Subject: Servo motor for our vertical axes

Hello,

We sell small gantry and pick-and-place machines to workshops under our own name. For their vertical axes we need an AC servo motor, 60 mm frame, 200 W, with a holding brake and an absolute encoder. If the power fails the axis must stay up, and at restart it must know where it is.

Our drive supplies 220 V three-phase, 1.5 A continuous and 4.5 A peak. We need 0.637 N m at 3,000 rpm, 1.91 N m in peaks and 5,000 rpm at light load. Slow moves must be smooth: cogging at most 2% of rated torque. The brake runs on 24 V and holds 1.3 N m, with less than a degree of play each way. The drive reads 23-bit position over RS-485 and supplies 5 V and a backup battery.

The mounting is fixed: 60 mm square flange, 50 h7 pilot at most 3 mm high, and four M5 cap screws on a 70 mm circle, entered from the motor's side. The shaft is plain, 14 h6, reaches 30 mm from the mounting face and has an M5 thread in its end. Belts load it with 245 N across its middle and 74 N along it; the bearings should last 20,000 hours at 3,000 rpm. Behind the mounting face we have 165 mm, and 50 mm from the shaft's axis in any direction. Mass is at most 1.8 kg. Cables don't count in either.

The motor must be sealed to IP65 and work in air at 40 °C. Our cables end in the mating halves of Mini-Universal MATE-N-LOK plugs, with four poles for power, nine for the encoder and two for the brake, in a dry duct beside the motor.

We expect 50,000 a year, at a middle price. A small-motor works will build it under contract. It will pay for dies and moulds, but has no encoder line and assembles by hand with simple presses.

# The design

## What the axis asks of the motor

The rating is 0.637 N m × 314 rad/s = 200 W. Iron loss, seal and bearings take about 0.04 N m more, so the air gap must give 0.68 N m.

The belt pulls 15 mm ahead of the mounting face. With bearing centres 12 and 104 mm behind it, the front bearing carries 245 × 119 / 92 = 317 N and the rear one 72 N.

## Three machines in one line

Motor, brake and encoder share one shaft. The stator core lies 29.5 to 61.5 mm behind the mounting face, the brake ends at 99.5, the rear bearing at 108, and the encoder's board at 135.2. With its plug and the cap the motor ends at 147 mm.

| Choice | Taken | Weighed against it | Why it loses |
|---|---|---|---|
| Brake's place | Between stator and rear bearing | Behind the rear bearing | The encoder would hang about 25 mm further out, and lining dust would fall beside its optics |
| Stator core | Star of teeth wound from outside, pressed into a yoke | One sheet, wound through slots open to the bore | Openings wide enough for the winding needle bring back cogging |
| Housing | Extruded tube between two shields | Die-cast cup | 1° of draft over 89 mm is 1.6 mm a side, where the wall round the stator is 3 mm |
| Connections | Two sealed leads with plugs | Plugs on the body | They are unsealed, and the nine-pole one is 16.3 mm high with its latch, before its mating half |

The housing's corners are cut back to 20 mm from the centre lines. An M5 head of 8.5 mm on the 70 mm circle passes with 0.5 mm to spare, and with 0.2 mm at the rear shield.

## Torque without cogging

Twelve teeth, 4.4 mm wide, face eight magnets. Bridges of 0.5 mm close the slots at the bore, and the magnets are crowned to R11, so their field fades toward the edges. The rotor is 28.2 mm across in a 29 mm bore: a gap of 0.4 mm. At 5,000 rpm each 5.8 g magnet pulls outward with about 20 N, which a glass wrap takes at about 4 MPa, of the hundreds it bears.

Each coil has 85 turns of 0.45 mm wire. I estimate 0.67 N m at 1.2 A and 1.93 N m at 3.6 A in the gap, so rated torque needs about 1.2 A and peak about 3.6 A. Back EMF is about 33 V per 1,000 rpm, or 165 V at 5,000, against the supply's 220 V.

## Holding the axis with the power off

Six springs of 19.5 N press an armature on a friction disc, and the disc on an end plate. Two faces at a mean radius of 16.5 mm, with a friction of 0.4, hold 117 × 2 × 0.4 × 16.5 = 1.54 N m. One face would hold half, too little.

Three 7 mm sleeves set the gap: 7 − 4.55 (disc) − 2.3 (armature) = 0.15 mm. I estimate that the hot coil pulls 145 N over 0.2 mm, against 117 N of springs.

The disc slides on a square hub. Its play of 0.05 mm a side over a 7 mm half-flat gives 0.4°, and the key adds 0.1°. If the armature also shifts in its notches, the total is 0.7°.

## Shaft, bearings and encoder

A 6202 in front is held on both rings and locates the rotor. A 6001 at the rear floats by 0.5 mm under a 75 N wave washer, so length scatter and heat don't load the pair. With 74 + 75 N along the shaft, the 6202 sees 0.56 × 317 + 1.8 × 149 = 446 N. At a rating of 7.65 kN that is about 28,000 hours. The shaft's highest bending stress, in the relief under this bearing's rear edge, is about 21 MPa; with a notch factor of 4 that makes 84 MPa, against 400 or more for 42CrMo4.

The encoder is a bought optical unit with its own bearings. Its hub is screwed to the shaft, and a slotted spring plate stops its body from turning while letting it follow run-out.

## Keeping water out

A lip seal closes the shaft. O-rings in 0.8 mm deep grooves close the three body joints; their 1 mm cord is squeezed by a fifth, as are the hoods' gaskets. Each lead passes a grommet, and a sleeve crimped on its sheath sits between ribs of the hood and takes any pull. The brake's pair runs in the encoder's lead, away from mains wires.

## Pieces and how they are made

At 50,000 a year dies, moulds and an extrusion tool pay.

| Pieces | Material | Process and what it asks |
|---|---|---|
| Housing | Aluminium 6063-T6 | Extruded, sawn, bored; one section throughout |
| Front shield, rear shield, encoder cap | Aluminium A380 | Die-cast with draft; 0.5 mm stock on machined faces |
| Shaft | 42CrMo4 | Turned, hardened, ground; reliefs at ground shoulders |
| Stator, yoke and rotor laminations | M400-50A | Stamped from phosphate-coated strip, bonded into packs |
| Rotor end rings | Aluminium 5052-H32 | Stamped, reamed |
| Bearing retainer | DC01 | Stamped, zinc-plated |
| Brake armature, end plate | DC01 | Stamped, both faces ground |
| Brake body, hub | Sintered steel | Pressed, sintered; fits machined |
| Friction disc | Phenolic compound | Hot-pressed, faced, broached |
| Brake springs | Spring steel | Coiled, ends closed |
| Spring plate | Stainless 301 | Stamped |
| End insulators | PBT-GF30 V0 | Moulded |
| Hoods; bushes | PA6-GF30 V0; PA6 V0 | Moulded |
| Gaskets; grommets | NBR | Die-cut; compression-moulded |
| Connection board | FR4 | Four-layer board |

Bearings, magnets, encoder, brake coil, insulating papers, seals, plugs and screws are bought.

A turned edge left sharp can cut a hand, so all those of the front shield are broken: by about 0.3 mm or more, and by 0.1 mm at the O-ring's groove, where they could also nick the ring. The lathe breaks the round ones. A brush breaks the outlines of the flange and of the hub with its screw bosses, which a lathe tool can't follow. The outlines of the rear shield, which stands 0.3 mm proud, of the cap and of the housing's ends are still sharp and must be broken too.

## Closing the motor, and opening it again

The wound stator is shrunk into the housing, and the power lead is drawn out through its hole while both ends are open. Rotor, front bearing and shield are joined, and the housing slides over them.

The rear bearing can only be pressed on together with the rear shield, as the brake must be on the shaft before it. At its tightest fit it needs about 0.12 × 102 MPa × π × 12 × 8 = 3.7 kN, too much for the 6202's balls. So the shaft's output end stands on an anvil, and a sleeve presses on the inner ring. The worker releases the brake and turns the shaft until the square hub enters the disc.

Encoder, cap, hoods and plugs follow. For service, rear shield, bearing and brake come off as one. The pull runs through the 6001's balls, so this bearing must then be replaced.

## Check against the brief

| Target | Verdict |
|---|---|
| 0.637 N m at 3,000 rpm, 1.91 N m peak, within 1.5 and 4.5 A | To be tested; estimated at 1.2 and 3.6 A |
| 5,000 rpm on 220 V | To be tested; 165 V back EMF |
| Cogging at most 2% | To be tested; estimated below it |
| Brake holds 1.3 N m on a 24 V supply | To be tested; 1.54 N m at a friction of 0.4, and 0.34 is enough |
| Play under 1° | Met: 0.7° at the drawn sizes; tolerances may add 0.07 mm across the hub's flats |
| 23-bit absolute, RS-485, 5 V and battery | Met by the bought encoder; the drive's protocol must be asked of the buyer |
| Flange, pilot, screws, shaft | Met: 60 mm; 50 h7 × 3 mm; four M5 on 70 mm; 14 h6 × 30 mm with M5 |
| 245 N and 74 N, 20,000 hours | Met for fatigue: 28,000 hours calculated; grease life in the warm motor must be worked out |
| 165 mm long, 50 mm from axis | Met: 147 mm and about 45 mm |
| 1.8 kg | Met: about 1.57 kg |
| IP65 | To be tested; the plugs are unsealed and rely on the dry duct |
| 40 °C air | To be tested; about 14 W copper (cold), 8 W iron and 7 W brake |
| Plugs for the customer's cables | Met: four, nine and two poles; the buyer must confirm the order of contacts |
| 50,000 a year, middle price | Tooling suits the volume; not costed, which must be done before release |

Besides the sharp outlines, two weak spots stay open. The encoder hood's mould shuts off at only 1° over nearly 8 mm, so it will wear there; that wall needs more draft, like the power hood's 3°. And finding the brake hub by feel takes a trained hand, with the bearing already tight on the shaft; a jig must line up hub and disc first.

design.py (build123d, millimetres) builds the pieces and their assembly, and ends with product, the parts list, where each made piece names the folder of its shop programs. Its other words: bodies: what moves as one, the first standing still; joins: how the copies of a body hold; joints: a tree, each at 0 in the pose drawn; after: joints that move first; flexible: thin and springy; stops: copies that meet at the end of a range; springs: their two ends; cables: drawn only; order: each copy with the way it comes from, and how far; show: about six seconds of the product at work; stands: false if it is held, hung or bolted down; mounted: what a wall, door or bench holds; in_place: wound, tied or threaded where it sits; yearly: how many are made in a year; spec: the ratings, loads, sizes and flows of such a product; drives: what moves each axis; tools: tool points with their payload. Part 1 of 2:

FILE: design.py
"""AC servo motor, 60 mm frame: 200 W, 3000 rpm, eight poles, with holding brake and absolute encoder.

Pieces on the axis are built with z pointing to the rear and y up; sizes named *_AT lie behind the mounting face.
A corner is (x, y) or (x, y, radius); a turned profile is a list of (r, z).
"""
from math import copysign, cos, hypot, radians, sin, tan

from build123d import *


# ---- Fits and shop sizes
STOCK = 0.5  # on cast faces that are machined
DRAFT, CAST_FILLET = 1, 0.55
LEAD_IN = 0.5
EDGE_BREAK = 0.3  # a sharp turned edge cuts hands
SPIGOT_PLAY = 0.03
JOURNAL_FIT = 0.01  # m5, over the bearing's bore
SEAT_FIT = 0.01  # H7, over the bearing's outside
H6 = 0.01  # output shaft under its size
H7 = 0.02  # pilot under its size
SLIP = 0.02
PITCH = {2: 0.4, 2.5: 0.45, 3: 0.5, 5: 0.8}
DRILL_POINT = 118
DRILL_PAST = 3  # pitches of plain hole under a thread
M3_CLEAR = 3.4
THROUGH_WALL = 7  # radial holes for wires and the earth screw
OUTSIDE = 45  # a radius beyond every corner

# ---- Body
FRAME = 60
HALF = FRAME / 2
REAR_PROUD = 0.3  # the rear shield stands out from the housing as a narrow ledge
AXIS = HALF + REAR_PROUD
LENGTH = 147
EAR, EAR_R, CHANNEL_BEVEL = 20, 2.5, 2.5  # the corner channels pass the heads of M5 mounting screws
TIE_SCREW = (27, 17)
TIE_POCKET, TIE_THREAD = 7, 9
SPIGOT_D, SPIGOT_L, SPIGOT_TIP, REGISTER_L = 54.6, 4.5, 1, 5
RING_CORD, RING_GROOVE, RING_DEPTH, RING_FROM, RING_EDGE = 1, 1.3, 0.8, 1.8, 0.1
DOWEL, DOWEL_D, DOWEL_L, DOWEL_PRESS, DOWEL_HOLE, DOWEL_DEPTH = (11.5, -27.7), 2, 14, 0.02, 2.1, 4

# ---- Front shield: 60 mm servo flange, pilot 50 h7, four M5 on PCD 70
FLANGE_T, FLANGE_R = 6.5, 4
PILOT_D, PILOT_H = 50, 3
MOUNT_PCD, MOUNT_HOLE = 70, 5.5
TIE_SEAT, POCKET_MOUTH_R = 3.5, 1
BOSS_D, BOSS_H, FACE_GROOVE_D = 30, 2.5, 41
SEAL_D, SEAL_W, SEAL_STOP_D = 25, 5, 21
FRONT_BEARING = (15, 35, 11, 21.4)  # 6202: bore, outside, width, inner ring
FRONT_BEARING_AT = 6.5
RETAINER_AT = FRONT_BEARING_AT + FRONT_BEARING[2]
RETAINER_NIP = 0.15  # the outer ring stands proud, so that the retainer clamps it
FRONT_HUB_AT = RETAINER_AT - RETAINER_NIP
RETAINER_D, RETAINER_BORE, RETAINER_T, RETAINER_THREAD = 48, 31, 1.5, 7.5
INNER_SCREW_R = 21  # circle of the retainer, brake and spring plate screws
RIB_W, RIB_TOP, FRONT_WEB, SCREW_BOSS_D = 2.6, 10, 3.5, 7.4

# ---- Housing
HOUSING_L = 89
EXTRUDED_BORE = 51.6
LAND_R, LAND_ANGLE = 24.7, 24  # two flats in the bore keep the hood's screw holes blind
WIRE_WAY_W, WIRE_WAY_TOP = 7, 26.5
WINDING_ROOM_D, WINDING_ROOM_L = 52.6, 11.5
REAR_AT = FLANGE_T + HOUSING_L
STATOR_RELIEF = 1.5

# ---- Stator: a star of twelve teeth is wound from outside, through wide open slots, and then pressed into its yoke
# 85 turns of 0.45 wire fill 61% of a coil's section; between lines 6.6 ohm, 27 mH and 33 V per 1000 rpm
# With the magnets at 90 C: 0.67 N m at 1.2 A and 1.93 N m at 3.6 A; cogging is under 2% of the rated torque
SLOTS, SHEET, SHEETS = 12, 0.5, 64
SLOT_ANGLE = 360 / SLOTS
STACK = SHEET * SHEETS
STACK_AT = 29.5
STACK_END = STACK_AT + STACK
STATOR_D, STATOR_BORE, SHRINK_FIT = 54, 29, 0.1  # full heat takes 0.04 of the fit
TOOTH_W, TOOTH_R, SLOT_R = 4.4, 0.4, 1.6
BRIDGE = 0.5  # joins the teeth and shuts each slot toward the rotor
STAR_D, STAR_FIT, YOKE_BORE, YOKE_NOTCH_R = 50.6, 0.06, 49.2, 0.25
STACKING_NOTCH, STACKING_NOTCHES = 1.2, 3
LINER_T, LINER_R, LINER_SLIT = 0.18, 1.2, 1
LINER_PROUD = 2.4  # with the paper's edge, over 2.5 of creepage from winding to core
LINER_TOP = YOKE_BORE / 2 - 0.05
SEPARATOR_T, SEPARATOR_WING, SEPARATOR_PROUD = 0.13, 3.6, 4.5
INSULATOR_D, INSULATOR_T, INSULATOR_R, ARM_W = STAR_D - 0.1, LINER_PROUD, 1, TOOTH_W - 0.1
COLLAR_R, COLLAR_H, GUARD_R, GUARD_W, GUARD_H = 15.4, 4.6, 24.3, 4, 6.7
PEG_W, PEG_H, PEG_R, PEG_ANGLES = 1.3, 1.4, GUARD_R + 0.1, (30, 150, 270)
COIL_FROM, COIL_TO = COLLAR_R + 0.2, LINER_TOP - LINER_T - SEPARATOR_T
TAIL_D, TAIL_R, TAIL_PROUD = 0.5, 22.3, 0.6
BOARD_D, BOARD_BORE, BOARD_T, BOARD_NOTCH = 52, 31, 1.6, 1.5
BOARD_AT = STACK_END + GUARD_H
TAIL_HOLE, LEAD_HOLE, LEAD_R, FIRST_COIL = 0.8, 1.0, 17.3, 60
LEAD_ANGLES = [FIRST_COIL + (k - 0.25) * SLOT_ANGLE for k in range(3)]

# ---- Rotor
POLES, AIR_GAP, WRAP_T = 8, 0.4, 0.2
ROTOR_D = STATOR_BORE - 2 * AIR_GAP
MAGNET_D = ROTOR_D - 2 * WRAP_T
CROWN_R = 11  # crowned magnets thin out toward their edges, which smooths the torque
CROWN_CENTRE = MAGNET_D / 2 - CROWN_R
CORE_D, CORE_BORE, KNURL_D = 22, 16, 16.06  # a straight knurl, its crests ground to size; drawn plain
CORE_RIB_W, CORE_RIB_H, CORE_RIB_R, MAGNET_GAP = 1, 0.8, 0.25, 1.2
END_RING_T = 2
COLLAR_END = STACK_AT - END_RING_T
ROTOR_END = STACK_END + END_RING_T
PUTTY_D, PUTTY_H, PUTTY_R = 3.2, 1.2, 11.7

# ---- Rear shield
REAR_T, REAR_SEAT = 8, 3
CAP_AT = REAR_AT + REAR_T
BRAKE_SEAT, REAR_WEB = 4, 7.5
REAR_BEARING = (12, 28, 8, 17.1)  # 6001
REAR_FLOAT = 0.5  # for the scatter of lengths and the growth of the warm housing
REAR_BEARING_AT = REAR_AT + BRAKE_SEAT + REAR_FLOAT
WAVE_AT = REAR_BEARING_AT + REAR_BEARING[2]
WAVE_D, WAVE_BORE, WAVE_T, WAVE_ROOM, WAVE_PRESS = 27, 22.5, 0.4, 1.5, 0.2
REAR_FLOOR = WAVE_AT + WAVE_ROOM - REAR_AT
REAR_HUB_H, POST_H, POST_W = 17, 19.5, 7.6

BRAKE_D, BRAKE_BODY_D, BRAKE_BORE, BRAKE_L, BRAKE_PILOT_L = 48, 48.5, 18, 16, 9
BRAKE_AT = REAR_AT + BRAKE_SEAT - BRAKE_L
BRAKE_COIL_D, BRAKE_COIL_BORE, BRAKE_COIL_DEPTH, BRAKE_COIL_SUNK = 36, 26, 13, 0.5
BRAKE_THREAD, BRAKE_DOWEL_L, BRAKE_DOWEL_DEPTH = 6, 6, 3
BRAKE_OUTLET, OUTLET_D, OUTLET_DEPTH, OUTLET_PASS = (0, -20), 5.5, 4.5, 5.8  # the coil's socket is potted in the back, and stands out through the shield
BRAKE_SOCKET, BRAKE_SOCKET_FOOT, BRAKE_PLUG, BRAKE_PLUG_SUNK, BRAKE_PIN_PITCH = (4.2, 3.2, 12), 2, (3.2, 1.8, 4.5), 3, 1.25
BRAKE_PLUG_AT = BRAKE_AT + BRAKE_L + BRAKE_SOCKET[2] - BRAKE_PLUG_SUNK
BRAKE_GAP, ARMATURE_T, ARMATURE_NOTCH = 0.15, 2.3, 5.15  # ground sleeves and armature and a faced disc hold the gap within 0.05
SLEEVE_D, SLEEVE_BORE, SLEEVE_L = 5, 3.2, 7
DISC_D, DISC_T, DISC_RELIEF, DISC_LEAD_IN = 36, SLEEVE_L - ARMATURE_T - BRAKE_GAP, 0.3, 0.3
DISC_PLAY = 0.1  # on flats 14 long the held shaft turns 0.4 degrees each way
FRICTION_BORE, END_PLATE_T = 30, 1.8
DISC_AT = BRAKE_AT - SLEEVE_L
SPRING_D, SPRING_WIRE, SPRING_COILS, SPRING_FREE = 4, 0.6, 8, 14.8
SPRING_POCKET, SPRING_DEPTH = 4.2, 10
SPRING_L = SPRING_DEPTH + BRAKE_GAP
HUB_FLATS, HUB_R, HUB_BORE, HUB_L, HUB_LAND, HUB_CLEAR = 19, 2.5, 14, 9, 0.2, 0.35
HUB_AT = DISC_AT + DISC_T - HUB_CLEAR - HUB_L
KEY_W, KEY_L, KEY_SUNK, HUB_KEYWAY = 3, 8, 1.8, 1.4  # DIN 6885 A
KEY_AT = HUB_AT + HUB_L / 2

# ---- Encoder
PLATE_AT = REAR_AT + POST_H
PLATE_T, PLATE_BORE, PLATE_HOLE, POST_THREAD = 0.3, 14, 2.4, 7
PLATE, PLATE_WAIST, PLATE_HORN, POST_EAR, FOOT_EAR = (37.2, 31), 25, 5, 6.4, 5
LEAF_W, POST_SLOT, FOOT_SLOT = 0.8, (26, 2.2), (24, 1.2)  # two crossed pairs of leaves: 120 N/mm across the shaft, 750 N m a radian about it
ENCODER_D, ENCODER_L, ENCODER_FOOT, ENCODER_BOARD_T = 35, 18.7, 0.7, 1.2
ENCODER_AT = PLATE_AT + PLATE_T
ENCODER_SCREW_R, ENCODER_THREAD = 14, 5
ENCODER_HUB_AT, ENCODER_HUB_D, ENCODER_HUB_L, ENCODER_HUB_SEAT = 114, 12, 19, 14.5
CODE_DISC_D, CODE_DISC_T, CODE_DISC_AT = 30, 0.8, 131
HEADER_R, HEADER, PLUG = 13, (10.4, 4, 3.6), (9, 2.6, 4)
PLUG_AT = ENCODER_AT + ENCODER_L + ENCODER_BOARD_T + 0.8

# ---- Shaft: output end 14 h6 x 30, with an M5 centre hole
SHAFT_D, SHAFT_OUT, SHAFT_THREAD, SHAFT_SINK, SHAFT_EDGE = 14, 30, 12, 6, 0.3
JOURNAL_AT, SHAFT_COLLAR_D, NECK_D = 3.5, 19, 15.8
STUB_D, SHAFT_END, STUB_THREAD, STUB_SINK = 8, 124, 8.5, 4
RELIEF_W, RELIEF_DEPTH = 1.3, 0.2
CLIP_T, CLIP_GROOVE = 1, 1.1  # DIN 471
CLIPS = {15: (14.3, 2.2, 3.6), 12: (11.5, 1.8, 3.3)}  # shaft: groove, back, lug
SNAP_ROOT, SNAP_D, SNAP_T, SNAP_GROOVE = 13.5, 16.5, 1.2, 1.3  # SW 14: it has no lugs, and turns inside the armature

# ---- Encoder cap
CAP_L, CAP_EDGE, CAP_WALL, CAP_CORE_DRAFT = 32, 1.5, 2.5, 1.5
CAP_SCREW, CAP_SEAT, CAP_NOTCH, CAP_SEAT_EDGE = (17, 26), 25.5, 3.8, 0.6
DOME_D, DOME_TOP, DOME_EDGE = 46, LENGTH - CAP_AT, 3
CAP_RIB, CAP_RIB_Y = (6.5, 7), 25  # two ribs keep the hood's screw holes blind

# ---- Hoods: x across, y to the rear, z up from the sealing land
GASKET_T, GASKET_SQUEEZE = 1, 0.2
GASKET_GAP = GASKET_T - GASKET_SQUEEZE
SEAL_LAND = 1  # a narrow land squeezes the gasket
HOOD_WALL, HOOD_POCKET, HOOD_THREAD = 2, 5.2, 4.7
LIMITER_D, LIMITER_BORE, LIMITER_FLANGE, LIMITER_FIT = 3.6, 2.7, (4.8, 0.5), 0.1  # brass sleeves bear the screws' force
ARCH = (9.2, 7.8)
LEAD_D, LEAD_Z, LEAD_NOTCH = 6, 4.5, (6.9, 7.6)  # a flying lead leaves by each arch
VAULT, VAULT_L = (10.8, 9.2), 4.5  # the grommet fills 83% of it
GROMMET_L, GROMMET_BORE, GROMMET_SQUEEZE = 3, 5.6, 0.3
CRIMP, CRIMP_POCKET, CRIMP_PLAY = (8, 5.6, 3), (9.2, 10.4), 0.3  # a sleeve crimped on the sheath; outside, bore, length
PULL_RIB, PUSH_RIB = 1.2, 1  # the crimped sleeve lies between them
CRIMP_DEEP = HOOD_WALL + VAULT_L + PULL_RIB
SHEATH_DEEP = CRIMP_DEEP + CRIMP[2]
WAY_L = SHEATH_DEEP + CRIMP_PLAY + PUSH_RIB
POWER_HOOD_AT, POWER_W, POWER_L, POWER_H = 79.5, 27, 22, 12.7
POWER_TOP_W, POWER_SHOULDER, POWER_SEAT, POWER_DRAFT, POWER_EDGE = 19.5, 4.8, 5.2, 3, 0.6
POWER_SCREWS = [(-10.5, -1), (10.5, -1)]
POWER_GASKET = (30, 24)
POWER_WINDOW = [(2.9, -0.3, 1), (6.6, 3.1, 1), (10.6, 3.1, 2), (10.6, 8.9, 2)]  # right half
POWER_HOLE, EARTH_SCREW = (-1, 4.3), (7.7, 6)
LUG_D, LUG_HOLE, LUG_T, LUG_BARREL, LUG_MOUTH = 5.4, 3.2, 0.6, (1.9, 2.5), (-5.5, 0.5, 4)
LOCK_WASHER = (5.6, 3.1, 1)  # DIN 7980: outside, bore, thickness
SIGNAL_HOOD_AT, SIGNAL_W, SIGNAL_L, SIGNAL_H = 117, 28, 27, 12.4
SIGNAL_LEAN, SIGNAL_LEDGE, SIGNAL_SKIRT, SIGNAL_SEAT = 0.8, 0.4, (8.3, 5.5), 9.2
SIGNAL_SCREWS = [(x, y) for y in (-5.5, 9) for x in (-9.7, 9.7)]
SIGNAL_GASKET = (28.6, SIGNAL_L)
SIGNAL_WINDOW = [(5.6, -9.2, 5), (5.6, 2, 5)]  # right half
SIGNAL_HOLE = (0, -3.6)
WIRE_HOLE, CAP_HOLE = 8, 10  # the cap's hole passes the inner plugs of the finished lead
BUSH_WALL, BUSH_L, BUSH_LIP, BUSH_FLANGE_T, BUSH_PLAY = 0.85, 3.6, 0.5, 0.8, 0.1
GATE_FLAT = 0.5  # on a bush's flange: the gate's vestige stays clear of the gasket, however the bush is turned

# ---- Plugs at the ends of the leads: Mini-Universal MATE-N-LOK, with a latch and a silo for each contact
PIN_PITCH, PIN_D, SILO_W, SILO_L, PLUG_BODY_L, PLUG_WALL = 4.14, 1.3, 3.5, 11, 12.7, 0.75
LATCH_W, LATCH_T, LATCH_GAP, LATCH_BARB = 3.6, 1, 1.4, 0.8
POWER_POLES, FEEDBACK_POLES, BRAKE_POLES = (2, 2), (3, 3), (2, 1)  # across, up


# ---- Sketches and cutters that several pieces share
def turned_by(corner, angle):
    x, y, a = corner[0], corner[1], radians(angle)
    return (x * cos(a) - y * sin(a), x * sin(a) + y * cos(a), *corner[2:])


def around(corners, count, start=0):
    return [turned_by(c, start + k * 360 / count) for k in range(count) for c in corners]


def both_sides(right):
    return right + [(-c[0], *c[1:]) for c in reversed(right)]


def outline(corners, plane=Plane.XY):
    with BuildSketch(plane) as sketch:
        with BuildLine():
            Polyline([c[:2] for c in corners], close=True)
        make_face()
        for x, y, radius in (c for c in corners if len(c) == 3):
            fillet(sketch.vertices().sort_by_distance((x, y, 0))[0], radius)
    return sketch.sketch


def half_section(corners):
    return outline(corners, Plane.XZ)


def ring(outside, bore, z=0):
    with BuildSketch(Plane.XY.offset(z)) as sketch:
        Circle(outside / 2)
        Circle(bore / 2, mode=Mode.SUBTRACT)
    return sketch.sketch


def arch(width, height, plane=Plane.XY, foot=0, lean=4):
    s, c = sin(radians(lean)), cos(radians(lean))
    radius = (width / 2 * c - height * s) / (1 - s)
    x, y = radius * c, foot + height - radius * (1 - s)
    with BuildSketch(plane) as sketch:
        with BuildLine():
            Polyline((-x, y), (-width / 2, foot), (width / 2, foot), (x, y))
            ThreePointArc((x, y), (0, foot + height), (-x, y))
        make_face()
    return sketch.sketch


def drafted(sketch, amount, angle):
    """A sketch across z, extruded so that it narrows away from its plane."""
    with BuildPart() as prism:
        extrude(sketch, abs(amount), dir=(0, 0, amount))
        sides = [face for face in prism.faces() if abs(face.normal_at().Z) < 0.01]
        draft(sides, Plane((0, 0, sketch.bounding_box().center().Z), z_dir=(0, 0, amount)), angle)
    return prism.part


def pad(width, length, radius, centre):
    with BuildSketch(Plane(centre)) as sketch:
        RectangleRounded(width, length, radius)
    return sketch.sketch


def point_length(d):
    return d / 2 / tan(radians(DRILL_POINT / 2))


def drilled(d, depth):
    """A blind hole down from z = 0, with the drill's point."""
    with BuildPart() as cutter:
        revolve(half_section([(0, 0), (d / 2, 0), (d / 2, -depth), (0, -depth - point_length(d))]))
    return cutter.part


def tapped(d, depth):
    with BuildPart() as cutter:
        add(drilled(d - PITCH[d], depth + DRILL_PAST * PITCH[d]))
        Cylinder(d / 2, depth, align=HANGING)
    return cutter.part


def on_face(points, z, front=False):
    """Places on a face across the axis, looking to the rear or to the front."""
    return [Pos(x, y, z) * (FLIP if front else Location()) for x, y in points]


def spigot_profile(face, way):
    r, tip = (SPIGOT_D - SPIGOT_PLAY) / 2, face + way * SPIGOT_L
    return [(r - LEAD_IN, tip), (r, tip - way * LEAD_IN), (r, face), (OUTSIDE, face)]


def spigot_cut(face, way):
    """What the lathe takes round a spigot: its tip, its side, the joint face and the O-ring groove."""
    tip, inner = face + way * SPIGOT_L, SPIGOT_D / 2 - SPIGOT_TIP
    r, floor, near, far = (SPIGOT_D - SPIGOT_PLAY) / 2, SPIGOT_D / 2 - RING_DEPTH, face + way * RING_FROM, face + way * (RING_FROM + RING_GROOVE)
    groove = [(floor, near), (r - RING_EDGE, near), (r + RING_EDGE, near - 2 * way * RING_EDGE),  # its edges are broken
              (r + RING_EDGE, far + 2 * way * RING_EDGE), (r - RING_EDGE, far), (floor, far)]
    with BuildPart() as cutter:
        revolve(half_section([(inner, tip), *spigot_profile(face, way), (OUTSIDE, tip + way), (inner, tip + way)]))
        revolve(half_section(groove))
    return cutter.part


def register(face, way, length=REGISTER_L):
    """The bore that takes a spigot, with a lead-in for its O-ring."""
    r = SPIGOT_D / 2
    return [(r + LEAD_IN, face), (r, face + way * 2 * LEAD_IN), (r, face + way * length)]


def bearing_seat(bearing, mouth, floor):
    r = (bearing[1] + SEAT_FIT) / 2
    return [(r + LEAD_IN, mouth), (r, mouth + copysign(LEAD_IN, floor - mouth)), (r, floor)]


def broken_edge(r, z, way):
    """The end of a bore's profile, where its turned floor at z meets a cast hole of radius r."""
    return [(r + EDGE_BREAK, z), (r - EDGE_BREAK, z + 2 * way * EDGE_BREAK)]


def bore_section(profile):
    return half_section([(0, profile[0][1]), *profile, (0, profile[-1][1])])


def inside_corners(part, r_from, r_to, above):
    return [e for e in part.edges() if r_from < hypot((e @ 0.5).X, (e @ 0.5).Y) < r_to and (e @ 0.5).Z > above and e.is_interior]


def tie_pocket(floor, way, to_channel=False):
    """A drafted pocket for a screw head, open to the edge, and on the rear shield to the corner channel too."""
    x, y, r = *TIE_SCREW, TIE_POCKET / 2
    with BuildSketch(Plane((x + r, y, floor + way * 6))) as mouth:
        SlotCenterToCenter(2 * r, TIE_POCKET + 0.2)
        if to_channel:
            Rectangle(mouth.sketch.bounding_box().size.X, TIE_POCKET, align=(Align.CENTER, Align.MIN))
    return drafted(mouth.sketch, -way * 6, 3)


def body_corners(proud=0):
    half, ear = HALF + proud, EAR + proud
    return around([(half, ear, EAR_R), (ear + CHANNEL_BEVEL, ear, 1), (ear, ear + CHANNEL_BEVEL, 1), (ear, half, EAR_R)], 4)


STANDING = (Align.CENTER, Align.CENTER, Align.MIN)
HANGING = (Align.CENTER, Align.CENTER, Align.MAX)
FLIP = Rot(0, 180, 0)
TIE_SCREWS = around([TIE_SCREW], 4)
CAP_SCREWS = around([CAP_SCREW], 4)
MOUNT_HOLES = around([(MOUNT_PCD / 2, 0)], 4, 45)
RETAINER_SCREWS = BRAKE_SCREWS = around([(INNER_SCREW_R, 0)], 3, 90)
SLEEVES = around([(INNER_SCREW_R, 0)], 3, 30)
SPRINGS = around([(INNER_SCREW_R, 0)], 6)
BRAKE_DOWEL = turned_by((INNER_SCREW_R, 0), 150)
POSTS = around([(INNER_SCREW_R, 0)], 2)
ENCODER_SCREWS = around([(ENCODER_SCREW_R, 0)], 2, 90)
PEGS = [turned_by((PEG_R, 0), angle) for angle in PEG_ANGLES]


# ---- Body
PILOT_PROFILE = [((PILOT_D - H7) / 2 - 0.3, -PILOT_H), ((PILOT_D - H7) / 2, 0.3 - PILOT_H), ((PILOT_D - H7) / 2, 0), (OUTSIDE, 0)]
SEAL_SEAT = [(SEAL_D / 2 + 0.3, -BOSS_H), (SEAL_D / 2, 0.6 - BOSS_H), (SEAL_D / 2, SEAL_W - BOSS_H),
             *broken_edge(SEAL_STOP_D / 2 + 0.1, SEAL_W - BOSS_H, 1)]
FRONT_SEAT = bearing_seat(FRONT_BEARING, FRONT_HUB_AT, FRONT_BEARING_AT) + broken_edge(FRONT_BEARING[1] / 2 - 2.1, FRONT_BEARING_AT, -1)


def front_shield_casting():
    pilot, groove, boss, seal = PILOT_D / 2, FACE_GROOVE_D / 2, BOSS_D / 2, SEAL_D / 2
    spigot, seat = SPIGOT_D / 2, FRONT_BEARING[1] / 2
    back, tip, top = FLANGE_T + STOCK, FLANGE_T + SPIGOT_L, FRONT_HUB_AT + STOCK
    shoulder, stop, root = FRONT_BEARING_AT + STOCK, SEAL_W - BOSS_H - STOCK, FRONT_WEB - 0.5
    face = [(seal - 0.4, -BOSS_H), (boss - 0.1, -BOSS_H, 0.5), (boss + 0.2, 0, 1), (groove - 0.3, 0, 1), (groove, -PILOT_H, 0.4),
            (pilot + 0.4, -PILOT_H), (pilot + 0.6, -STOCK)]
    rim = [(spigot + 0.6, back), (spigot + 0.4, tip), (spigot - 3.3, tip), (spigot - 3.8, FRONT_WEB, 0.9)]
    hub = [(seat + 3.3, FRONT_WEB, 0.9), (seat + 2.6, top), (seat - 0.3, top), (seat - 0.8, shoulder, 0.8), (seat - 2, shoulder),
           (seat - 2.3, stop + 2.5, 0.8), (SEAL_STOP_D / 2 + 0.3, stop + 2.5), (SEAL_STOP_D / 2, stop), (seal - 0.7, stop)]
    with BuildPart() as casting:
        add(drafted(pad(FRAME, FRAME, FLANGE_R, (0, 0, back)), -back - STOCK, 1.5 * DRAFT))
        Cylinder(pilot, 3 * back, mode=Mode.SUBTRACT)
        revolve(half_section(face + rim + hub))
        with PolarLocations(seat + 4.7, 6):  # ribs from hub to rim
            add(drafted(pad(7, RIB_W, 0.5, (0, 0, root)), RIB_TOP - root, 3))
        with PolarLocations(INNER_SCREW_R + 0.5, len(RETAINER_SCREWS), 90):  # bosses for the retainer
            add(drafted(pad(SCREW_BOSS_D, SCREW_BOSS_D, 1.2, (0, 0, root)), top - root, 2.5))
        fillet(inside_corners(casting.part, seat + 2, spigot - 2.8, root), CAST_FILLET)
        with PolarLocations(0, 4):
            add(tie_pocket(TIE_SEAT, -1), mode=Mode.SUBTRACT)
        upright = casting.edges().filter_by(GeomType.LINE).filter_by_position(Axis.Z, 0, TIE_SEAT / 2)
        fillet(upright.filter_by(lambda e: max(abs((e @ 0.5).X), abs((e @ 0.5).Y)) > HALF - 1), POCKET_MOUTH_R)
    return casting.part


def front_hub_break():
    """What breaks the edge round the turned end of the hub and its screw bosses."""
    low, high, r = FRONT_HUB_AT - 1, FRONT_HUB_AT + 0.2, FRONT_BEARING[1] / 2 + 2.6 - EDGE_BREAK
    with BuildPart() as cutter:
        revolve(half_section([(r + 1, low), (r - 0.2, high), (HALF, high), (HALF, low)]))
        with PolarLocations(INNER_SCREW_R + 0.5, len(RETAINER_SCREWS), 90):
            add(drafted(pad(SCREW_BOSS_D + 0.2, SCREW_BOSS_D + 0.2, 1.4, (0, 0, low)), high - low, 45), mode=Mode.SUBTRACT)
    return cutter.part


def make_front_shield():
    with BuildPart() as shield:
        add(front_shield_casting())
        revolve(half_section([*PILOT_PROFILE, (OUTSIDE, -PILOT_H)]), mode=Mode.SUBTRACT)
        add(spigot_cut(FLANGE_T, 1), mode=Mode.SUBTRACT)
        outlines = [e for e in shield.edges()  # of the mounting face and the joint face
                    if hypot((e @ 0.5).X, (e @ 0.5).Y) > HALF - 2 and min(abs((e @ 0.5).Z), abs((e @ 0.5).Z - FLANGE_T)) < 0.01]
        fillet(outlines, EDGE_BREAK)
        split(bisect_by=Plane.XY.offset(FRONT_HUB_AT), keep=Keep.BOTTOM)
        add(front_hub_break(), mode=Mode.SUBTRACT)
        revolve(bore_section(FRONT_SEAT), mode=Mode.SUBTRACT)
        revolve(bore_section(SEAL_SEAT), mode=Mode.SUBTRACT)
        with Locations(MOUNT_HOLES):
            Hole(MOUNT_HOLE / 2)
        with Locations(TIE_SCREWS):
            Hole(M3_CLEAR / 2)
        with Locations(on_face(RETAINER_SCREWS, FRONT_HUB_AT)):
            add(tapped(3, RETAINER_THREAD), mode=Mode.SUBTRACT)
    return shield.part


STATOR_STOP = STACK_END - FLANGE_T
HOUSING_BORE = [  # from the front: register, stator seat, shoulder, room for the windings
    *register(0, 1, STATOR_STOP - STACK - 2), (STATOR_D / 2, STATOR_STOP - STACK - 1), (STATOR_D / 2, STATOR_STOP),
    (WINDING_ROOM_D / 2, STATOR_STOP), (WINDING_ROOM_D / 2, STATOR_STOP + WINDING_ROOM_L), (LAND_R - 0.4, STATOR_STOP + WINDING_ROOM_L + 2)]
REAR_REGISTER = register(HOUSING_L, -1)
HOUSING_TOP = Plane((0, HALF, POWER_HOOD_AT - FLANGE_T), x_dir=(-1, 0, 0), z_dir=(0, 1, 0))  # under the power hood


def extruded_hollow():
    with BuildSketch() as hollow:
        Circle(EXTRUDED_BORE / 2)
        with PolarLocations(LAND_R, len(POWER_SCREWS), 90 - LAND_ANGLE, 2 * LAND_ANGLE, endpoint=True):
            Rectangle(5, HALF, align=(Align.MIN, Align.CENTER), mode=Mode.SUBTRACT)
        with Locations((-POWER_HOLE[0], WIRE_WAY_TOP)):
            Rectangle(WIRE_WAY_W, 5, align=(Align.CENTER, Align.MAX))
        fillet(hollow.vertices().filter_by(lambda v: abs(abs(v.X + POWER_HOLE[0]) - WIRE_WAY_W / 2) < 1e-3), 0.4)
    return hollow.sketch


def make_housing():
    with BuildPart() as housing:
        extrude(outline(body_corners()), HOUSING_L)
        extrude(extruded_hollow(), HOUSING_L, mode=Mode.SUBTRACT)
        revolve(bore_section(HOUSING_BORE), mode=Mode.SUBTRACT)
        revolve(bore_section(REAR_REGISTER), mode=Mode.SUBTRACT)
        with Locations((0, 0, STATOR_STOP)):
            Cylinder(STATOR_D / 2 + RELIEF_DEPTH, STATOR_RELIEF, align=HANGING, mode=Mode.SUBTRACT)
        with Locations(on_face(TIE_SCREWS, 0, front=True) + on_face(TIE_SCREWS, HOUSING_L)):
            add(tapped(3, TIE_THREAD), mode=Mode.SUBTRACT)
        with Locations(on_face([DOWEL], HOUSING_L)):
            add(drilled(DOWEL_HOLE, DOWEL_DEPTH), mode=Mode.SUBTRACT)
        with BuildSketch(HOUSING_TOP):
            with Locations(POWER_HOLE):
                Circle(WIRE_HOLE / 2)
            with Locations(EARTH_SCREW):
                Circle(3 / 2)
        extrude(amount=-THROUGH_WALL, mode=Mode.SUBTRACT)
        with Locations([Location(HOUSING_TOP) * Pos(*point) for point in POWER_SCREWS]):
            add(tapped(2.5, HOOD_THREAD), mode=Mode.SUBTRACT)
    return housing.part


REAR_BORE = [  # from the front: the brake's pilot and seat, then the bearing seat
    (BRAKE_D / 2 + LEAD_IN, -SPIGOT_L), (BRAKE_D / 2, LEAD_IN - SPIGOT_L), (BRAKE_D / 2, BRAKE_SEAT), *bearing_seat(REAR_BEARING, BRAKE_SEAT, REAR_FLOOR)]
REAR_HOLE = 22  # passes the press sleeve for the bearing's inner ring, and the circlip


def rear_shield_casting():
    spigot, brake, seat = SPIGOT_D / 2, BRAKE_D / 2, REAR_BEARING[1] / 2
    back, tip, floor = REAR_T + STOCK, REAR_T + SPIGOT_L, REAR_FLOOR - STOCK
    front = [(REAR_HOLE / 2, floor), (seat - 0.8, floor, 0.8), (seat - 0.3, BRAKE_SEAT - STOCK), (brake - 0.7, BRAKE_SEAT - STOCK, 0.8),
             (brake - 0.35, -SPIGOT_L), (spigot + 0.4, -SPIGOT_L), (spigot + 0.6, -STOCK)]
    rear = [(spigot + 0.6, back), (spigot + 0.4, tip), (spigot - 2.2, tip), (spigot - 2.7, REAR_WEB, 0.8), (seat + 3.3, REAR_WEB, 0.8),
            (seat + 2.8, REAR_HUB_H, 1), (REAR_HOLE / 2 + 0.3, REAR_HUB_H)]
    with BuildPart() as casting:
        extrude(outline(body_corners(REAR_PROUD), Plane.XY.offset(-STOCK)), back + STOCK, taper=DRAFT)
        Cylinder(spigot, 3 * back, mode=Mode.SUBTRACT)
        revolve(half_section(front + rear))
        with BuildSketch(Plane.XY.offset(REAR_WEB - 0.5)):  # posts for the spring plate
            with PolarLocations(INNER_SCREW_R - 0.5, len(POSTS)):
                RectangleRounded(POST_W + 3, POST_W, 0.8)
        extrude(amount=POST_H + STOCK - REAR_WEB + 0.5, taper=2.5)
        fillet(inside_corners(casting.part, seat + 1, spigot - 1.7, REAR_WEB - 0.1), CAST_FILLET)
        with PolarLocations(0, 4):
            add(tie_pocket(REAR_SEAT, 1, to_channel=True), mode=Mode.SUBTRACT)
    return casting.part


def make_rear_shield():
    with BuildPart() as shield:
        add(rear_shield_casting())
        add(spigot_cut(0, -1), mode=Mode.SUBTRACT)
        add(spigot_cut(REAR_T, 1), mode=Mode.SUBTRACT)
        split(bisect_by=Plane.XY.offset(POST_H), keep=Keep.BOTTOM)
        revolve(bore_section(REAR_BORE), mode=Mode.SUBTRACT)
        with Locations(TIE_SCREWS + BRAKE_SCREWS):
            Hole(M3_CLEAR / 2)
        with Locations(CAP_SCREWS):
            Hole(3 / 2)
        with Locations(DOWEL, BRAKE_DOWEL):
            Hole((DOWEL_D - DOWEL_PRESS) / 2)
        with Locations(BRAKE_OUTLET):
            Hole(OUTLET_PASS / 2)
        with Locations(on_face(POSTS, POST_H)):
            add(tapped(3, POST_THREAD), mode=Mode.SUBTRACT)
    return shield.part


CAP_BORE = register(0, 1)
CAP_TOP = Plane((0, HALF - (SIGNAL_HOOD_AT - CAP_AT + STOCK) * tan(radians(DRAFT)), SIGNAL_HOOD_AT - CAP_AT),
                x_dir=(-1, 0, 0), z_dir=(0, cos(radians(DRAFT)), sin(radians(DRAFT))))  # under the encoder hood


def cap_rib(across):
    ceiling = CAP_L - CAP_WALL
    with BuildPart() as rib:
        add(drafted(pad(*CAP_RIB, 1.5, (across, CAP_RIB_Y, ceiling + STOCK)), REGISTER_L - ceiling, DRAFT))
        fillet(rib.edges().group_by(Axis.Z)[0], 0.8)
    return rib.part


def cap_hollow():
    mouth, dome, ceiling = SPIGOT_D / 2 - 0.3, DOME_D / 2 - CAP_WALL, CAP_L - CAP_WALL
    with BuildPart() as hollow:
        revolve(bore_section([(mouth, -STOCK), (mouth - ceiling * tan(radians(CAP_CORE_DRAFT)), ceiling, 1.5), (dome + 0.4, ceiling, 1.5),
                              (dome - 0.2, DOME_TOP - CAP_WALL, 1)]))
        for across, _ in SIGNAL_SCREWS[:2]:
            add(cap_rib(across), mode=Mode.SUBTRACT)
            fillet(hollow.edges(Select.NEW), CAST_FILLET)
    return hollow.part


def encoder_cap_casting():
    dome, ceiling = DOME_D / 2, CAP_L - CAP_WALL
    x, y = CAP_SCREW
    with BuildPart() as casting:
        extrude(outline(body_corners(), Plane.XY.offset(-STOCK)), CAP_L + STOCK, taper=DRAFT)
        fillet(casting.edges().group_by(Axis.Z)[-1], CAP_EDGE)
        revolve(half_section([(0, ceiling), (dome + 2, ceiling), (dome + 2, CAP_L), (dome + 0.3, CAP_L, 1), (dome - 0.3, DOME_TOP, DOME_EDGE), (0, DOME_TOP)]))
        add(cap_hollow(), mode=Mode.SUBTRACT)
        step = pad(4 * CAP_NOTCH, 4 * CAP_NOTCH, CAP_NOTCH, (x + CAP_NOTCH, y + CAP_NOTCH, CAP_L + 1))
        with PolarLocations(0, 4):  # steps for the screw heads
            add(drafted(step, CAP_SEAT - CAP_L - 1, 3), mode=Mode.SUBTRACT)
        seats = casting.edges().filter_by_position(Axis.Z, CAP_SEAT - 0.1, CAP_SEAT + 0.1)
        fillet(seats.filter_by(lambda e: not e.is_interior), CAP_SEAT_EDGE)
    return casting.part


def make_encoder_cap():
    with BuildPart() as cap:
        add(encoder_cap_casting())
        split(bisect_by=Plane.XY, keep=Keep.TOP)
        revolve(bore_section(CAP_BORE), mode=Mode.SUBTRACT)
        with Locations(CAP_SCREWS):
            Hole(M3_CLEAR / 2)
        with Locations(on_face([DOWEL], 0, front=True)):
            add(drilled(DOWEL_HOLE, DOWEL_DEPTH), mode=Mode.SUBTRACT)
        with BuildSketch(CAP_TOP.offset(1)):
            with Locations(SIGNAL_HOLE):
                Circle(CAP_HOLE / 2)
        extrude(amount=-THROUGH_WALL - 1, mode=Mode.SUBTRACT)
        with Locations([Location(CAP_TOP) * Pos(*point) for point in SIGNAL_SCREWS]):
            add(tapped(2.5, HOOD_THREAD), mode=Mode.SUBTRACT)
    return cap.part


def notched_ring(outside, bore, thickness, notches, width):
    """A flat ring with round-ended notches that run out to its rim."""
    with BuildPart() as plate:
        with BuildSketch():
            add(ring(outside, bore))
            for x, y in notches:
                SlotCenterPoint((1.2 * x, 1.2 * y), (x, y), width, mode=Mode.SUBTRACT)
        extrude(amount=thickness)
    return plate.part


def make_bearing_retainer():
    return notched_ring(RETAINER_D, RETAINER_BORE, RETAINER_T, RETAINER_SCREWS, M3_CLEAR)


# ---- Rotor
SHAFT_SEATS = {  # ground: diameter, from, to
    "output": (SHAFT_D - H6, -SHAFT_OUT, JOURNAL_AT),
    "front journal": (FRONT_BEARING[0] + JOURNAL_FIT, JOURNAL_AT, RETAINER_AT),
    "knurl": (KNURL_D, COLLAR_END, ROTOR_END + 1),
    "brake hub": (HUB_BORE - SLIP, HUB_AT, REAR_BEARING_AT),
    "rear journal": (REAR_BEARING[0] + JOURNAL_FIT, REAR_BEARING_AT, ENCODER_HUB_AT),
    "encoder": (STUB_D - SLIP, ENCODER_HUB_AT, SHAFT_END)}
CLIP_GROOVES = [  # root diameter, from, width
    (CLIPS[15][0], FRONT_BEARING_AT - CLIP_GROOVE, CLIP_GROOVE), (SNAP_ROOT, HUB_AT + HUB_L, SNAP_GROOVE), (CLIPS[12][0], WAVE_AT, CLIP_GROOVE)]
SHAFT_GROOVES = CLIP_GROOVES + [(d - 2 * RELIEF_DEPTH, z, RELIEF_W) for d, z in [  # reliefs at the ground shoulders
    (SHAFT_D, JOURNAL_AT - RELIEF_W), (FRONT_BEARING[0], RETAINER_AT - RELIEF_W), (CORE_BORE, COLLAR_END),
    (HUB_BORE, HUB_AT), (REAR_BEARING[0], REAR_BEARING_AT), (STUB_D, ENCODER_HUB_AT)]]


def shaft_profile(stock=0):
    """The front and the rear half, each from its end to the collar; stock lies on the ground seats."""
    output, journal, core, hub, rear, stub = (d / 2 for d, _, _ in SHAFT_SEATS.values())
    collar, neck = SHAFT_COLLAR_D / 2, NECK_D / 2

    def step(r, z, way, more=stock):
        return [(r - SHAFT_EDGE, z), (r + more, z + way * (SHAFT_EDGE + more))]

    front = [*step(output, -SHAFT_OUT, 1), (output + stock, JOURNAL_AT + stock), (journal + stock, JOURNAL_AT + stock + LEAD_IN),
             (journal + stock, RETAINER_AT), *step(collar, RETAINER_AT, 1, 0)]
    back = [*step(stub, SHAFT_END, -1), (stub + stock, ENCODER_HUB_AT), *step(rear, ENCODER_HUB_AT, -1), (rear + stock, REAR_BEARING_AT),
            *step(hub, REAR_BEARING_AT, -1), (hub + stock, HUB_AT), (neck, HUB_AT), (neck, ROTOR_END + 1.5), (core + stock, ROTOR_END + 1 - 4 * stock),
            (core + stock, COLLAR_END), *step(collar, COLLAR_END, -1, 0)]
    return front, back


def make_shaft():
    front, back = shaft_profile()
    with BuildPart() as shaft:
        revolve(bore_section(front + back[::-1]))
        for root, z, width in SHAFT_GROOVES:
            extrude(ring(SHAFT_COLLAR_D, root, z), width, mode=Mode.SUBTRACT)
        for end, d, depth, sink in [(Pos(0, 0, -SHAFT_OUT) * FLIP, 5, SHAFT_THREAD, SHAFT_SINK), (Pos(0, 0, SHAFT_END), 3, STUB_THREAD, STUB_SINK)]:
            with Locations(end):
                add(tapped(d, depth), mode=Mode.SUBTRACT)
                Cone(0, sink / 2, sink / 2, align=HANGING, mode=Mode.SUBTRACT)
        with BuildSketch(Plane.YZ.offset(HUB_BORE / 2 - KEY_SUNK)):
            with Locations((0, KEY_AT)):
                SlotOverall(KEY_L, KEY_W, rotation=90)
        extrude(amount=KEY_W, mode=Mode.SUBTRACT)
    return shaft.part


def make_rotor_lamination():
    with BuildPart() as sheet:
        with BuildSketch():
            add(ring(CORE_D, CORE_BORE))
            with PolarLocations(CORE_D / 2, POLES, 180 / POLES):  # ribs that space the magnets
                RectangleRounded(2 * CORE_RIB_H, CORE_RIB_W, CORE_RIB_R)
        extrude(amount=SHEET)
    return sheet.part


def make_magnet():
    apex = MAGNET_GAP / 2 / sin(radians(180 / POLES))
    side = MAGNET_D * tan(radians(180 / POLES))
    with BuildPart() as magnet:
        with BuildSketch():
            with Locations((CROWN_CENTRE, 0)):
                Circle(CROWN_R)
            Circle(CORE_D / 2, mode=Mode.SUBTRACT)
            add(outline([(apex, 0), (apex + MAGNET_D, -side), (apex + MAGNET_D, side)]), mode=Mode.INTERSECT)
        extrude(amount=STACK)
    return magnet.part


def tube(outside, bore, length):
    with BuildPart() as piece:
        extrude(ring(outside, bore), length)
    return piece.part


def make_rotor_end_ring():
    return tube(MAGNET_D, CORE_BORE, END_RING_T)


def make_magnet_wrap():
    with BuildPart() as wrap:
        with BuildSketch():  # the tape lies on the crowns and spans the gaps
            for amount, mode in ((CROWN_R + WRAP_T, Mode.ADD), (CROWN_R, Mode.SUBTRACT)):
                offset(RegularPolygon(CROWN_CENTRE, POLES, mode=Mode.PRIVATE), amount, mode=mode)
        extrude(amount=STACK)
    return wrap.part


def make_balance_putty():
    with BuildPart() as dab:
        revolve(half_section([(0, 0), (PUTTY_D / 2, 0), (PUTTY_D / 2, PUTTY_H, 0.8), (0, PUTTY_H)]))
    return dab.part


# ---- Stator
def slot(floor, radius, inset=0):
    """One slot about the x axis, open to the outside; inset moves its walls into it."""
    a = radians(SLOT_ANGLE / 2)
    near, far = ((x, (x * sin(a) - TOOTH_W / 2 - inset) / cos(a)) for x in (floor + inset, HALF))
    return outline([(near[0], -near[1], radius - inset), (far[0], -far[1]), far, (*near, radius - inset)])


def star(outside, corner):
    gap = slot(STATOR_BORE / 2 + BRIDGE, SLOT_R)
    with BuildSketch() as sketch:
        Circle(outside / 2)
        with PolarLocations(0, SLOTS, SLOT_ANGLE / 2):
            add(gap, mode=Mode.SUBTRACT)
        fillet(sketch.vertices().filter_by(lambda v: hypot(v.X, v.Y) > YOKE_BORE / 2), corner)
    return sketch.sketch


def make_stator_lamination():
    with BuildPart() as sheet:
        extrude(star(STAR_D + STAR_FIT, TOOTH_R), SHEET)
        Hole(STATOR_BORE / 2)
    return sheet.part


def make_yoke_lamination():
    with BuildPart() as sheet:
        with BuildSketch():
            add(ring(STATOR_D + SHRINK_FIT, YOKE_BORE))
            add(star(STAR_D, YOKE_NOTCH_R), mode=Mode.SUBTRACT)
            with PolarLocations(STATOR_D / 2, STACKING_NOTCHES):
                Circle(STACKING_NOTCH / 2, mode=Mode.SUBTRACT)
        extrude(amount=SHEET)
    return sheet.part


def lined_slot(inset):
    with BuildSketch() as room:
        add(slot(COLLAR_R, LINER_R, inset))
        Circle(LINER_TOP - inset, mode=Mode.INTERSECT)
    return room.sketch


def make_slot_liner():
    # Its lips are folded over the finished coils; drawn folded
    with BuildPart() as liner:
        with BuildSketch():
            add(lined_slot(0))
            add(lined_slot(LINER_T), mode=Mode.SUBTRACT)
            with Locations((LINER_TOP, 0)):
                Rectangle(LINER_SLIT, LINER_SLIT, mode=Mode.SUBTRACT)
        extrude(amount=STACK + 2 * LINER_PROUD)
    return liner.part


def make_phase_separator():
    # The doubled stem parts the two coils of a slot; the wings lap 3 under the liner's lips and shut the slot toward the yoke
    foot = COLLAR_R + LINER_T
    with BuildPart() as separator:
        with BuildSketch():
            add(ring(2 * (COIL_TO + SEPARATOR_T), 2 * COIL_TO))
            Rectangle(HALF, 2 * SEPARATOR_WING, align=(Align.MIN, Align.CENTER), mode=Mode.INTERSECT)
            with Locations((foot, 0)):
                Rectangle(COIL_TO + SEPARATOR_T / 2 - foot, 2 * SEPARATOR_T, align=(Align.MIN, Align.CENTER))
        extrude(amount=STACK + 2 * SEPARATOR_PROUD)
    return separator.part


def insulator_arm(peg):
    """It covers the end of a tooth; the guard at its tip holds the turns, carries the board and passes the yoke's notch."""
    side, rim, top, lean = ARM_W / 2, INSULATOR_D / 2, GUARD_H + PEG_H, tan(radians(0.6 * DRAFT))
    root = Plane.YZ.offset((STATOR_BORE / 2 + COLLAR_R) / 2 - 0.2)
    guard = [(GUARD_W / 2, 0), (GUARD_W / 2 - GUARD_H * lean, GUARD_H)] + ([(PEG_W / 2, GUARD_H), (PEG_W / 2 - 0.1, top)] if peg else [])
    with BuildPart() as arm:
        extrude(half_section([(GUARD_R, 0), (HALF, 0), (HALF, top), (GUARD_R + top * lean, top), (GUARD_R, INSULATOR_T)]), ARM_W, both=True)
        extrude(outline(both_sides(guard), root), HALF, dir=(1, 0, 0), mode=Mode.INTERSECT)
        extrude(outline(both_sides([(side, 0), (side - INSULATOR_T * lean, INSULATOR_T, INSULATOR_R)]), root), rim, dir=(1, 0, 0))
        Cone(rim, rim - top * lean, top, align=STANDING, mode=Mode.INTERSECT)
    return arm.part


def make_end_insulator():
    bore, lean = STATOR_BORE / 2, COLLAR_H * tan(radians(0.6 * DRAFT))
    arms = {peg: insulator_arm(peg) for peg in (False, True)}
    with BuildPart() as insulator:
        revolve(half_section([(bore, 0), (COLLAR_R, 0), (COLLAR_R - lean, COLLAR_H), (bore + lean, COLLAR_H)]))
        for angle in (k * SLOT_ANGLE for k in range(SLOTS)):
            add(arms[angle in PEG_ANGLES], rotation=(0, 0, angle))
    return insulator.part


def make_coil():
    # The turns round one tooth, drawn as their envelope, with the two ends that rise to the board
    side, length, a = TOOTH_W / 2 + LINER_T, STACK + 2 * INSULATOR_T, radians(SLOT_ANGLE / 2)
    tooth = [(COIL_FROM - 0.7, side + 0.6), (COIL_FROM + 0.7, side), (HALF, side)]
    with BuildPart() as coil:
        for x in (COIL_FROM, GUARD_R):
            build = x * tan(a) - SEPARATOR_T / cos(a) - side
            with BuildSketch(Plane.YZ.offset(x)):
                with Locations((0, STACK / 2)):
                    RectangleRounded(2 * (side + build), length + 2 * build, build + INSULATOR_R)
        loft()
        Cylinder(COIL_TO, 3 * length, rotation=(0, 0, 180), mode=Mode.INTERSECT)
        extrude(outline(tooth + [(x, -y) for x, y in reversed(tooth)], Plane.XY.offset(STACK / 2)), length / 2, both=True, mode=Mode.SUBTRACT)
        with BuildSketch(Plane.XY.offset(STACK)):
            with PolarLocations(TAIL_R, 2, -SLOT_ANGLE / 4, SLOT_ANGLE):
                Circle(TAIL_D / 2)
        extrude(amount=GUARD_H + BOARD_T + TAIL_PROUD)
    return coil.part


def make_connection_board():
    with BuildPart() as board:
        add(notched_ring(BOARD_D, BOARD_BORE, BOARD_T, PEGS, BOARD_NOTCH))
        with PolarLocations(TAIL_R, 2 * SLOTS, SLOT_ANGLE / 4):
            Hole(TAIL_HOLE / 2)
        with Locations([turned_by((LEAD_R, 0), a) for a in LEAD_ANGLES]):
            Hole(LEAD_HOLE / 2)
    return board.part


# ---- Brake
BRAKE_RIM = (BRAKE_D - SPIGOT_PLAY) / 2
BRAKE_PILOT = [(BRAKE_RIM - LEAD_IN, BRAKE_L), (BRAKE_RIM, BRAKE_L - LEAD_IN), (BRAKE_RIM, BRAKE_L - BRAKE_PILOT_L),
               (BRAKE_BODY_D / 2, BRAKE_L - BRAKE_PILOT_L - 1)]

def make_brake_body():
    with BuildPart() as body:
        revolve(half_section([(BRAKE_BORE / 2, 0), (BRAKE_BORE / 2, BRAKE_L), *BRAKE_PILOT, (BRAKE_BODY_D / 2, 0)]))
        extrude(ring(BRAKE_COIL_D, BRAKE_COIL_BORE), BRAKE_COIL_DEPTH, mode=Mode.SUBTRACT)
        with Locations(SPRINGS):
            Cylinder(SPRING_POCKET / 2, SPRING_DEPTH, align=STANDING, mode=Mode.SUBTRACT)
        with Locations(on_face(SLEEVES, 0, front=True) + on_face(BRAKE_SCREWS, BRAKE_L)):
            add(tapped(3, BRAKE_THREAD), mode=Mode.SUBTRACT)
        for point, d, depth in ((BRAKE_DOWEL, DOWEL_HOLE, BRAKE_DOWEL_DEPTH), (BRAKE_OUTLET, OUTLET_D, OUTLET_DEPTH)):
            with Locations(on_face([point], BRAKE_L)):
                add(drilled(d, depth), mode=Mode.SUBTRACT)
    return body.part


def make_brake_coil():
    return tube(BRAKE_COIL_D - 0.3, BRAKE_COIL_BORE + 0.3, BRAKE_COIL_DEPTH - BRAKE_COIL_SUNK)


def make_brake_socket():
    with BuildPart() as socket:
        Box(*BRAKE_SOCKET, align=STANDING)
        Cylinder(OUTLET_D / 2 - SLIP, BRAKE_SOCKET_FOOT, align=HANGING)
        with BuildSketch(Plane.XY.offset(BRAKE_SOCKET[2])):
            add(keyed_plug(BRAKE_PLUG))
        extrude(amount=-BRAKE_PLUG_SUNK, mode=Mode.SUBTRACT)
    return socket.part


def make_brake_armature():
    return notched_ring(BRAKE_D, BRAKE_BORE, ARMATURE_T, SLEEVES, ARMATURE_NOTCH)


def make_brake_end_plate():
    return notched_ring(BRAKE_D, FRICTION_BORE, END_PLATE_T, SLEEVES, M3_CLEAR)


def make_brake_sleeve():
    return tube(SLEEVE_D, SLEEVE_BORE, SLEEVE_L)


def make_brake_spring():
    return tube(SPRING_D, SPRING_D - 2 * SPRING_WIRE, SPRING_L)


def disc_lead_in():
    """The funnel that finds the hub; it runs on past the disc's face and into the hole."""
    width, radius = HUB_FLATS + DISC_PLAY + 2 * (DISC_LEAD_IN + STOCK), HUB_R + DISC_LEAD_IN + STOCK
    return drafted(pad(width, width, radius, (0, 0, -STOCK)), DISC_LEAD_IN + 2 * STOCK, 45)


def make_friction_disc(stock=0):
    """As pressed, it has stock on both faces and in the hole."""
    rim, bore, top, width = DISC_D / 2, FRICTION_BORE / 2, DISC_T + stock, HUB_FLATS + DISC_PLAY
    with BuildPart() as disc:
        revolve(bore_section([(rim, -stock), (rim - 0.06, top), (bore + stock, top), (bore - DISC_RELIEF, DISC_T - DISC_RELIEF)]))
        hole = pad(width - stock, width - stock, HUB_R, (0, 0, top))
        add(drafted(hole, -top - stock, 0.6 * DRAFT) if stock else extrude(hole, -top, mode=Mode.PRIVATE), mode=Mode.SUBTRACT)
        add(disc_lead_in(), mode=Mode.SUBTRACT)
    return disc.part


def make_brake_hub(bore=HUB_BORE):
    with BuildPart() as hub:
        with BuildSketch():
            RectangleRounded(HUB_FLATS, HUB_FLATS, HUB_R, rotation=45)
        extrude(amount=HUB_L - LEAD_IN)
        with BuildSketch(Plane.XY.offset(HUB_L - LEAD_IN)):  # the lead-in for the disc ends in a land for the punch
            RectangleRounded(HUB_FLATS - 2 * HUB_LAND, HUB_FLATS - 2 * HUB_LAND, HUB_R - HUB_LAND, rotation=45)
        extrude(amount=LEAD_IN, taper=45)
        with BuildSketch():
            Circle(bore / 2)
            RectangleRounded(HUB_BORE / 2 + HUB_KEYWAY, KEY_W + SLIP, 0.15, align=(Align.MIN, Align.CENTER))
        extrude(amount=HUB_L, mode=Mode.SUBTRACT)
    return hub.part


def make_key():
    with BuildPart() as key:
        with BuildSketch():
            SlotOverall(KEY_L, KEY_W)
        extrude(amount=KEY_W)
    return key.part


# ---- Encoder
def make_spring_plate():
    # Slots part four leaves from a stiff middle: those at the posts give in x, those at the encoder's feet in y
    with BuildPart() as plate:
        with BuildSketch() as sketch:
            Rectangle(PLATE[0], PLATE_WAIST)
            with GridLocations(PLATE[0] - PLATE_HORN, 0, 2, 1):
                Rectangle(PLATE_HORN, PLATE[1])
            SlotCenterToCenter(2 * INNER_SCREW_R, POST_EAR)
            SlotCenterToCenter(2 * ENCODER_SCREW_R, FOOT_EAR, rotation=90)
            fillet(sketch.vertices().filter_by(lambda v: min(abs(abs(v.X) - PLATE[0] / 2), abs(abs(v.Y) - PLATE_WAIST / 2), abs(abs(v.Y) - PLATE[1] / 2)) < 1e-3), 0.5)
            with GridLocations(PLATE[0] - 2 * LEAF_W - POST_SLOT[1], 0, 2, 1):
                SlotOverall(*POST_SLOT, rotation=90, mode=Mode.SUBTRACT)
            with GridLocations(0, PLATE_WAIST - 2 * LEAF_W - FOOT_SLOT[1], 1, 2):
                SlotOverall(*FOOT_SLOT, mode=Mode.SUBTRACT)
            Circle(PLATE_BORE / 2, mode=Mode.SUBTRACT)
        extrude(amount=PLATE_T)
        with Locations(POSTS):
            Hole(M3_CLEAR / 2)
        with Locations(ENCODER_SCREWS):
            Hole(PLATE_HOLE / 2)
    return plate.part


def make_encoder_body():
    with BuildPart() as body:
        extrude(ring(ENCODER_D, ENCODER_HUB_D + 0.1, ENCODER_FOOT), ENCODER_L - ENCODER_FOOT)
        with Locations((0, 0, CODE_DISC_AT - ENCODER_AT - 3)):
            Cylinder(CODE_DISC_D / 2 + 1, ENCODER_L, align=STANDING, mode=Mode.SUBTRACT)
        with Locations(ENCODER_SCREWS):
            Cylinder(2.5, ENCODER_FOOT, align=STANDING)
            Cylinder(2 / 2, ENCODER_THREAD, align=STANDING, mode=Mode.SUBTRACT)
    return body.part


def make_encoder_hub():
    with BuildPart() as hub:
        extrude(ring(ENCODER_HUB_D, M3_CLEAR), ENCODER_HUB_L)
        extrude(ring(CODE_DISC_D, ENCODER_HUB_D - 1, CODE_DISC_AT - ENCODER_HUB_AT), CODE_DISC_T)
        revolve(bore_section([(STUB_D / 2 + 0.3, 0), (STUB_D / 2, 0.3), (STUB_D / 2, SHAFT_END - ENCODER_HUB_AT + 0.5)]), mode=Mode.SUBTRACT)
        with Locations((0, 0, ENCODER_HUB_SEAT)):
            Cylinder(3.25, ENCODER_HUB_L, align=STANDING, mode=Mode.SUBTRACT)
    return hub.part


def keyed_plug(size):
    with BuildSketch() as sketch:
        Rectangle(*size[:2])
        with Locations((0, -size[1] / 2)):
            Rectangle(size[0] / 4, 0.6)
    return sketch.sketch


def make_encoder_board():
    with BuildPart() as board:
        extrude(ring(ENCODER_D, 8), ENCODER_BOARD_T)
        for x, y, size in [(0, HEADER_R, HEADER), (0, -10, (7, 7, 1.4)), (-10, 1, (4, 5, 1.5)), (10, 1, (4, 5, 1.5)), (9, -8, (3.2, 2.5, 1))]:
            with Locations((x, y, ENCODER_BOARD_T)):  # header, interpolator, line driver, memory, crystal
                Box(*size, align=STANDING)
        with BuildSketch(Plane.XY.offset(PLUG_AT - ENCODER_AT - ENCODER_L)):
            with Locations((0, HEADER_R)):
                add(keyed_plug(PLUG))
        extrude(amount=PLUG[2], mode=Mode.SUBTRACT)
    return board.part


def make_inner_plug(size):
    with BuildPart() as plug:
        extrude(keyed_plug(size), size[2])
    return plug.part


# ---- Hoods
def lead_way(end, way):
    """The arch through a hood's end wall at y = end, the vault for the grommet, and the pocket between two ribs for the crimped sleeve."""
    outside, (width, height), length = Plane.XZ.offset(way - end), CRIMP_POCKET, CRIMP[2] + CRIMP_PLAY
    with BuildPart() as cutter:
        extrude(arch(*ARCH, outside, lean=8), -way * (HOOD_WALL + 2))
        extrude(arch(*LEAD_NOTCH, outside, lean=2), -way * (WAY_L + 2))
        walls = drafted(pad(HALF, VAULT_L + 0.2, 1, (0, end + way * (HOOD_WALL + VAULT_L / 2), 0)), VAULT[1] + 1, 0.6 * DRAFT)
        add(extrude(arch(*VAULT, outside), -way * (WAY_L + 2), mode=Mode.PRIVATE) & walls)
        add(drafted(pad(width, length + 0.2, 0.4, (0, end + way * (CRIMP_DEEP + length / 2), 0)), height, 0.6 * DRAFT))
    return cutter.part


def make_hood_sleeve(seat):
    """It stands on the metal, and its flange holds the hood down on the gasket."""
    flange, thickness = LIMITER_FLANGE
    with BuildPart() as sleeve:
        extrude(ring(LIMITER_D, LIMITER_BORE, -GASKET_GAP), seat + GASKET_GAP)
        extrude(ring(flange, LIMITER_BORE, seat), -thickness)
    return sleeve.part


def land_relief(room, end, way):
    """What the underside of a hood lacks beside the sealing land, which runs round the room and along the vault."""
    with BuildSketch() as land:
        add(room)
        with Locations((0, (end + way * HOOD_WALL) / 2)):
            Rectangle(VAULT[0], abs(end) - HOOD_WALL)
        offset(amount=SEAL_LAND)
    with BuildPart() as cutter:
        with BuildSketch():
            Circle(OUTSIDE)
            add(land.sketch, mode=Mode.SUBTRACT)
        extrude(amount=GASKET_SQUEEZE)
    return cutter.part


def power_hood_section(inset=0):
    side = POWER_W / 2 - inset
    return outline(both_sides([(side + 2.2, 0), (side, POWER_SHOULDER - inset / 3), (POWER_TOP_W / 2 - 0.7 * inset, POWER_H - inset, 1)]), Plane.XZ)


def power_room_plan():
    x, y = POWER_W / 2 - HOOD_WALL, POWER_L / 2 - HOOD_WALL
    return outline(both_sides([(4.6, WAY_L - POWER_L / 2, 1), (7, 2.9, 1), (x, 2.9, 1), (x, y, 1)]))
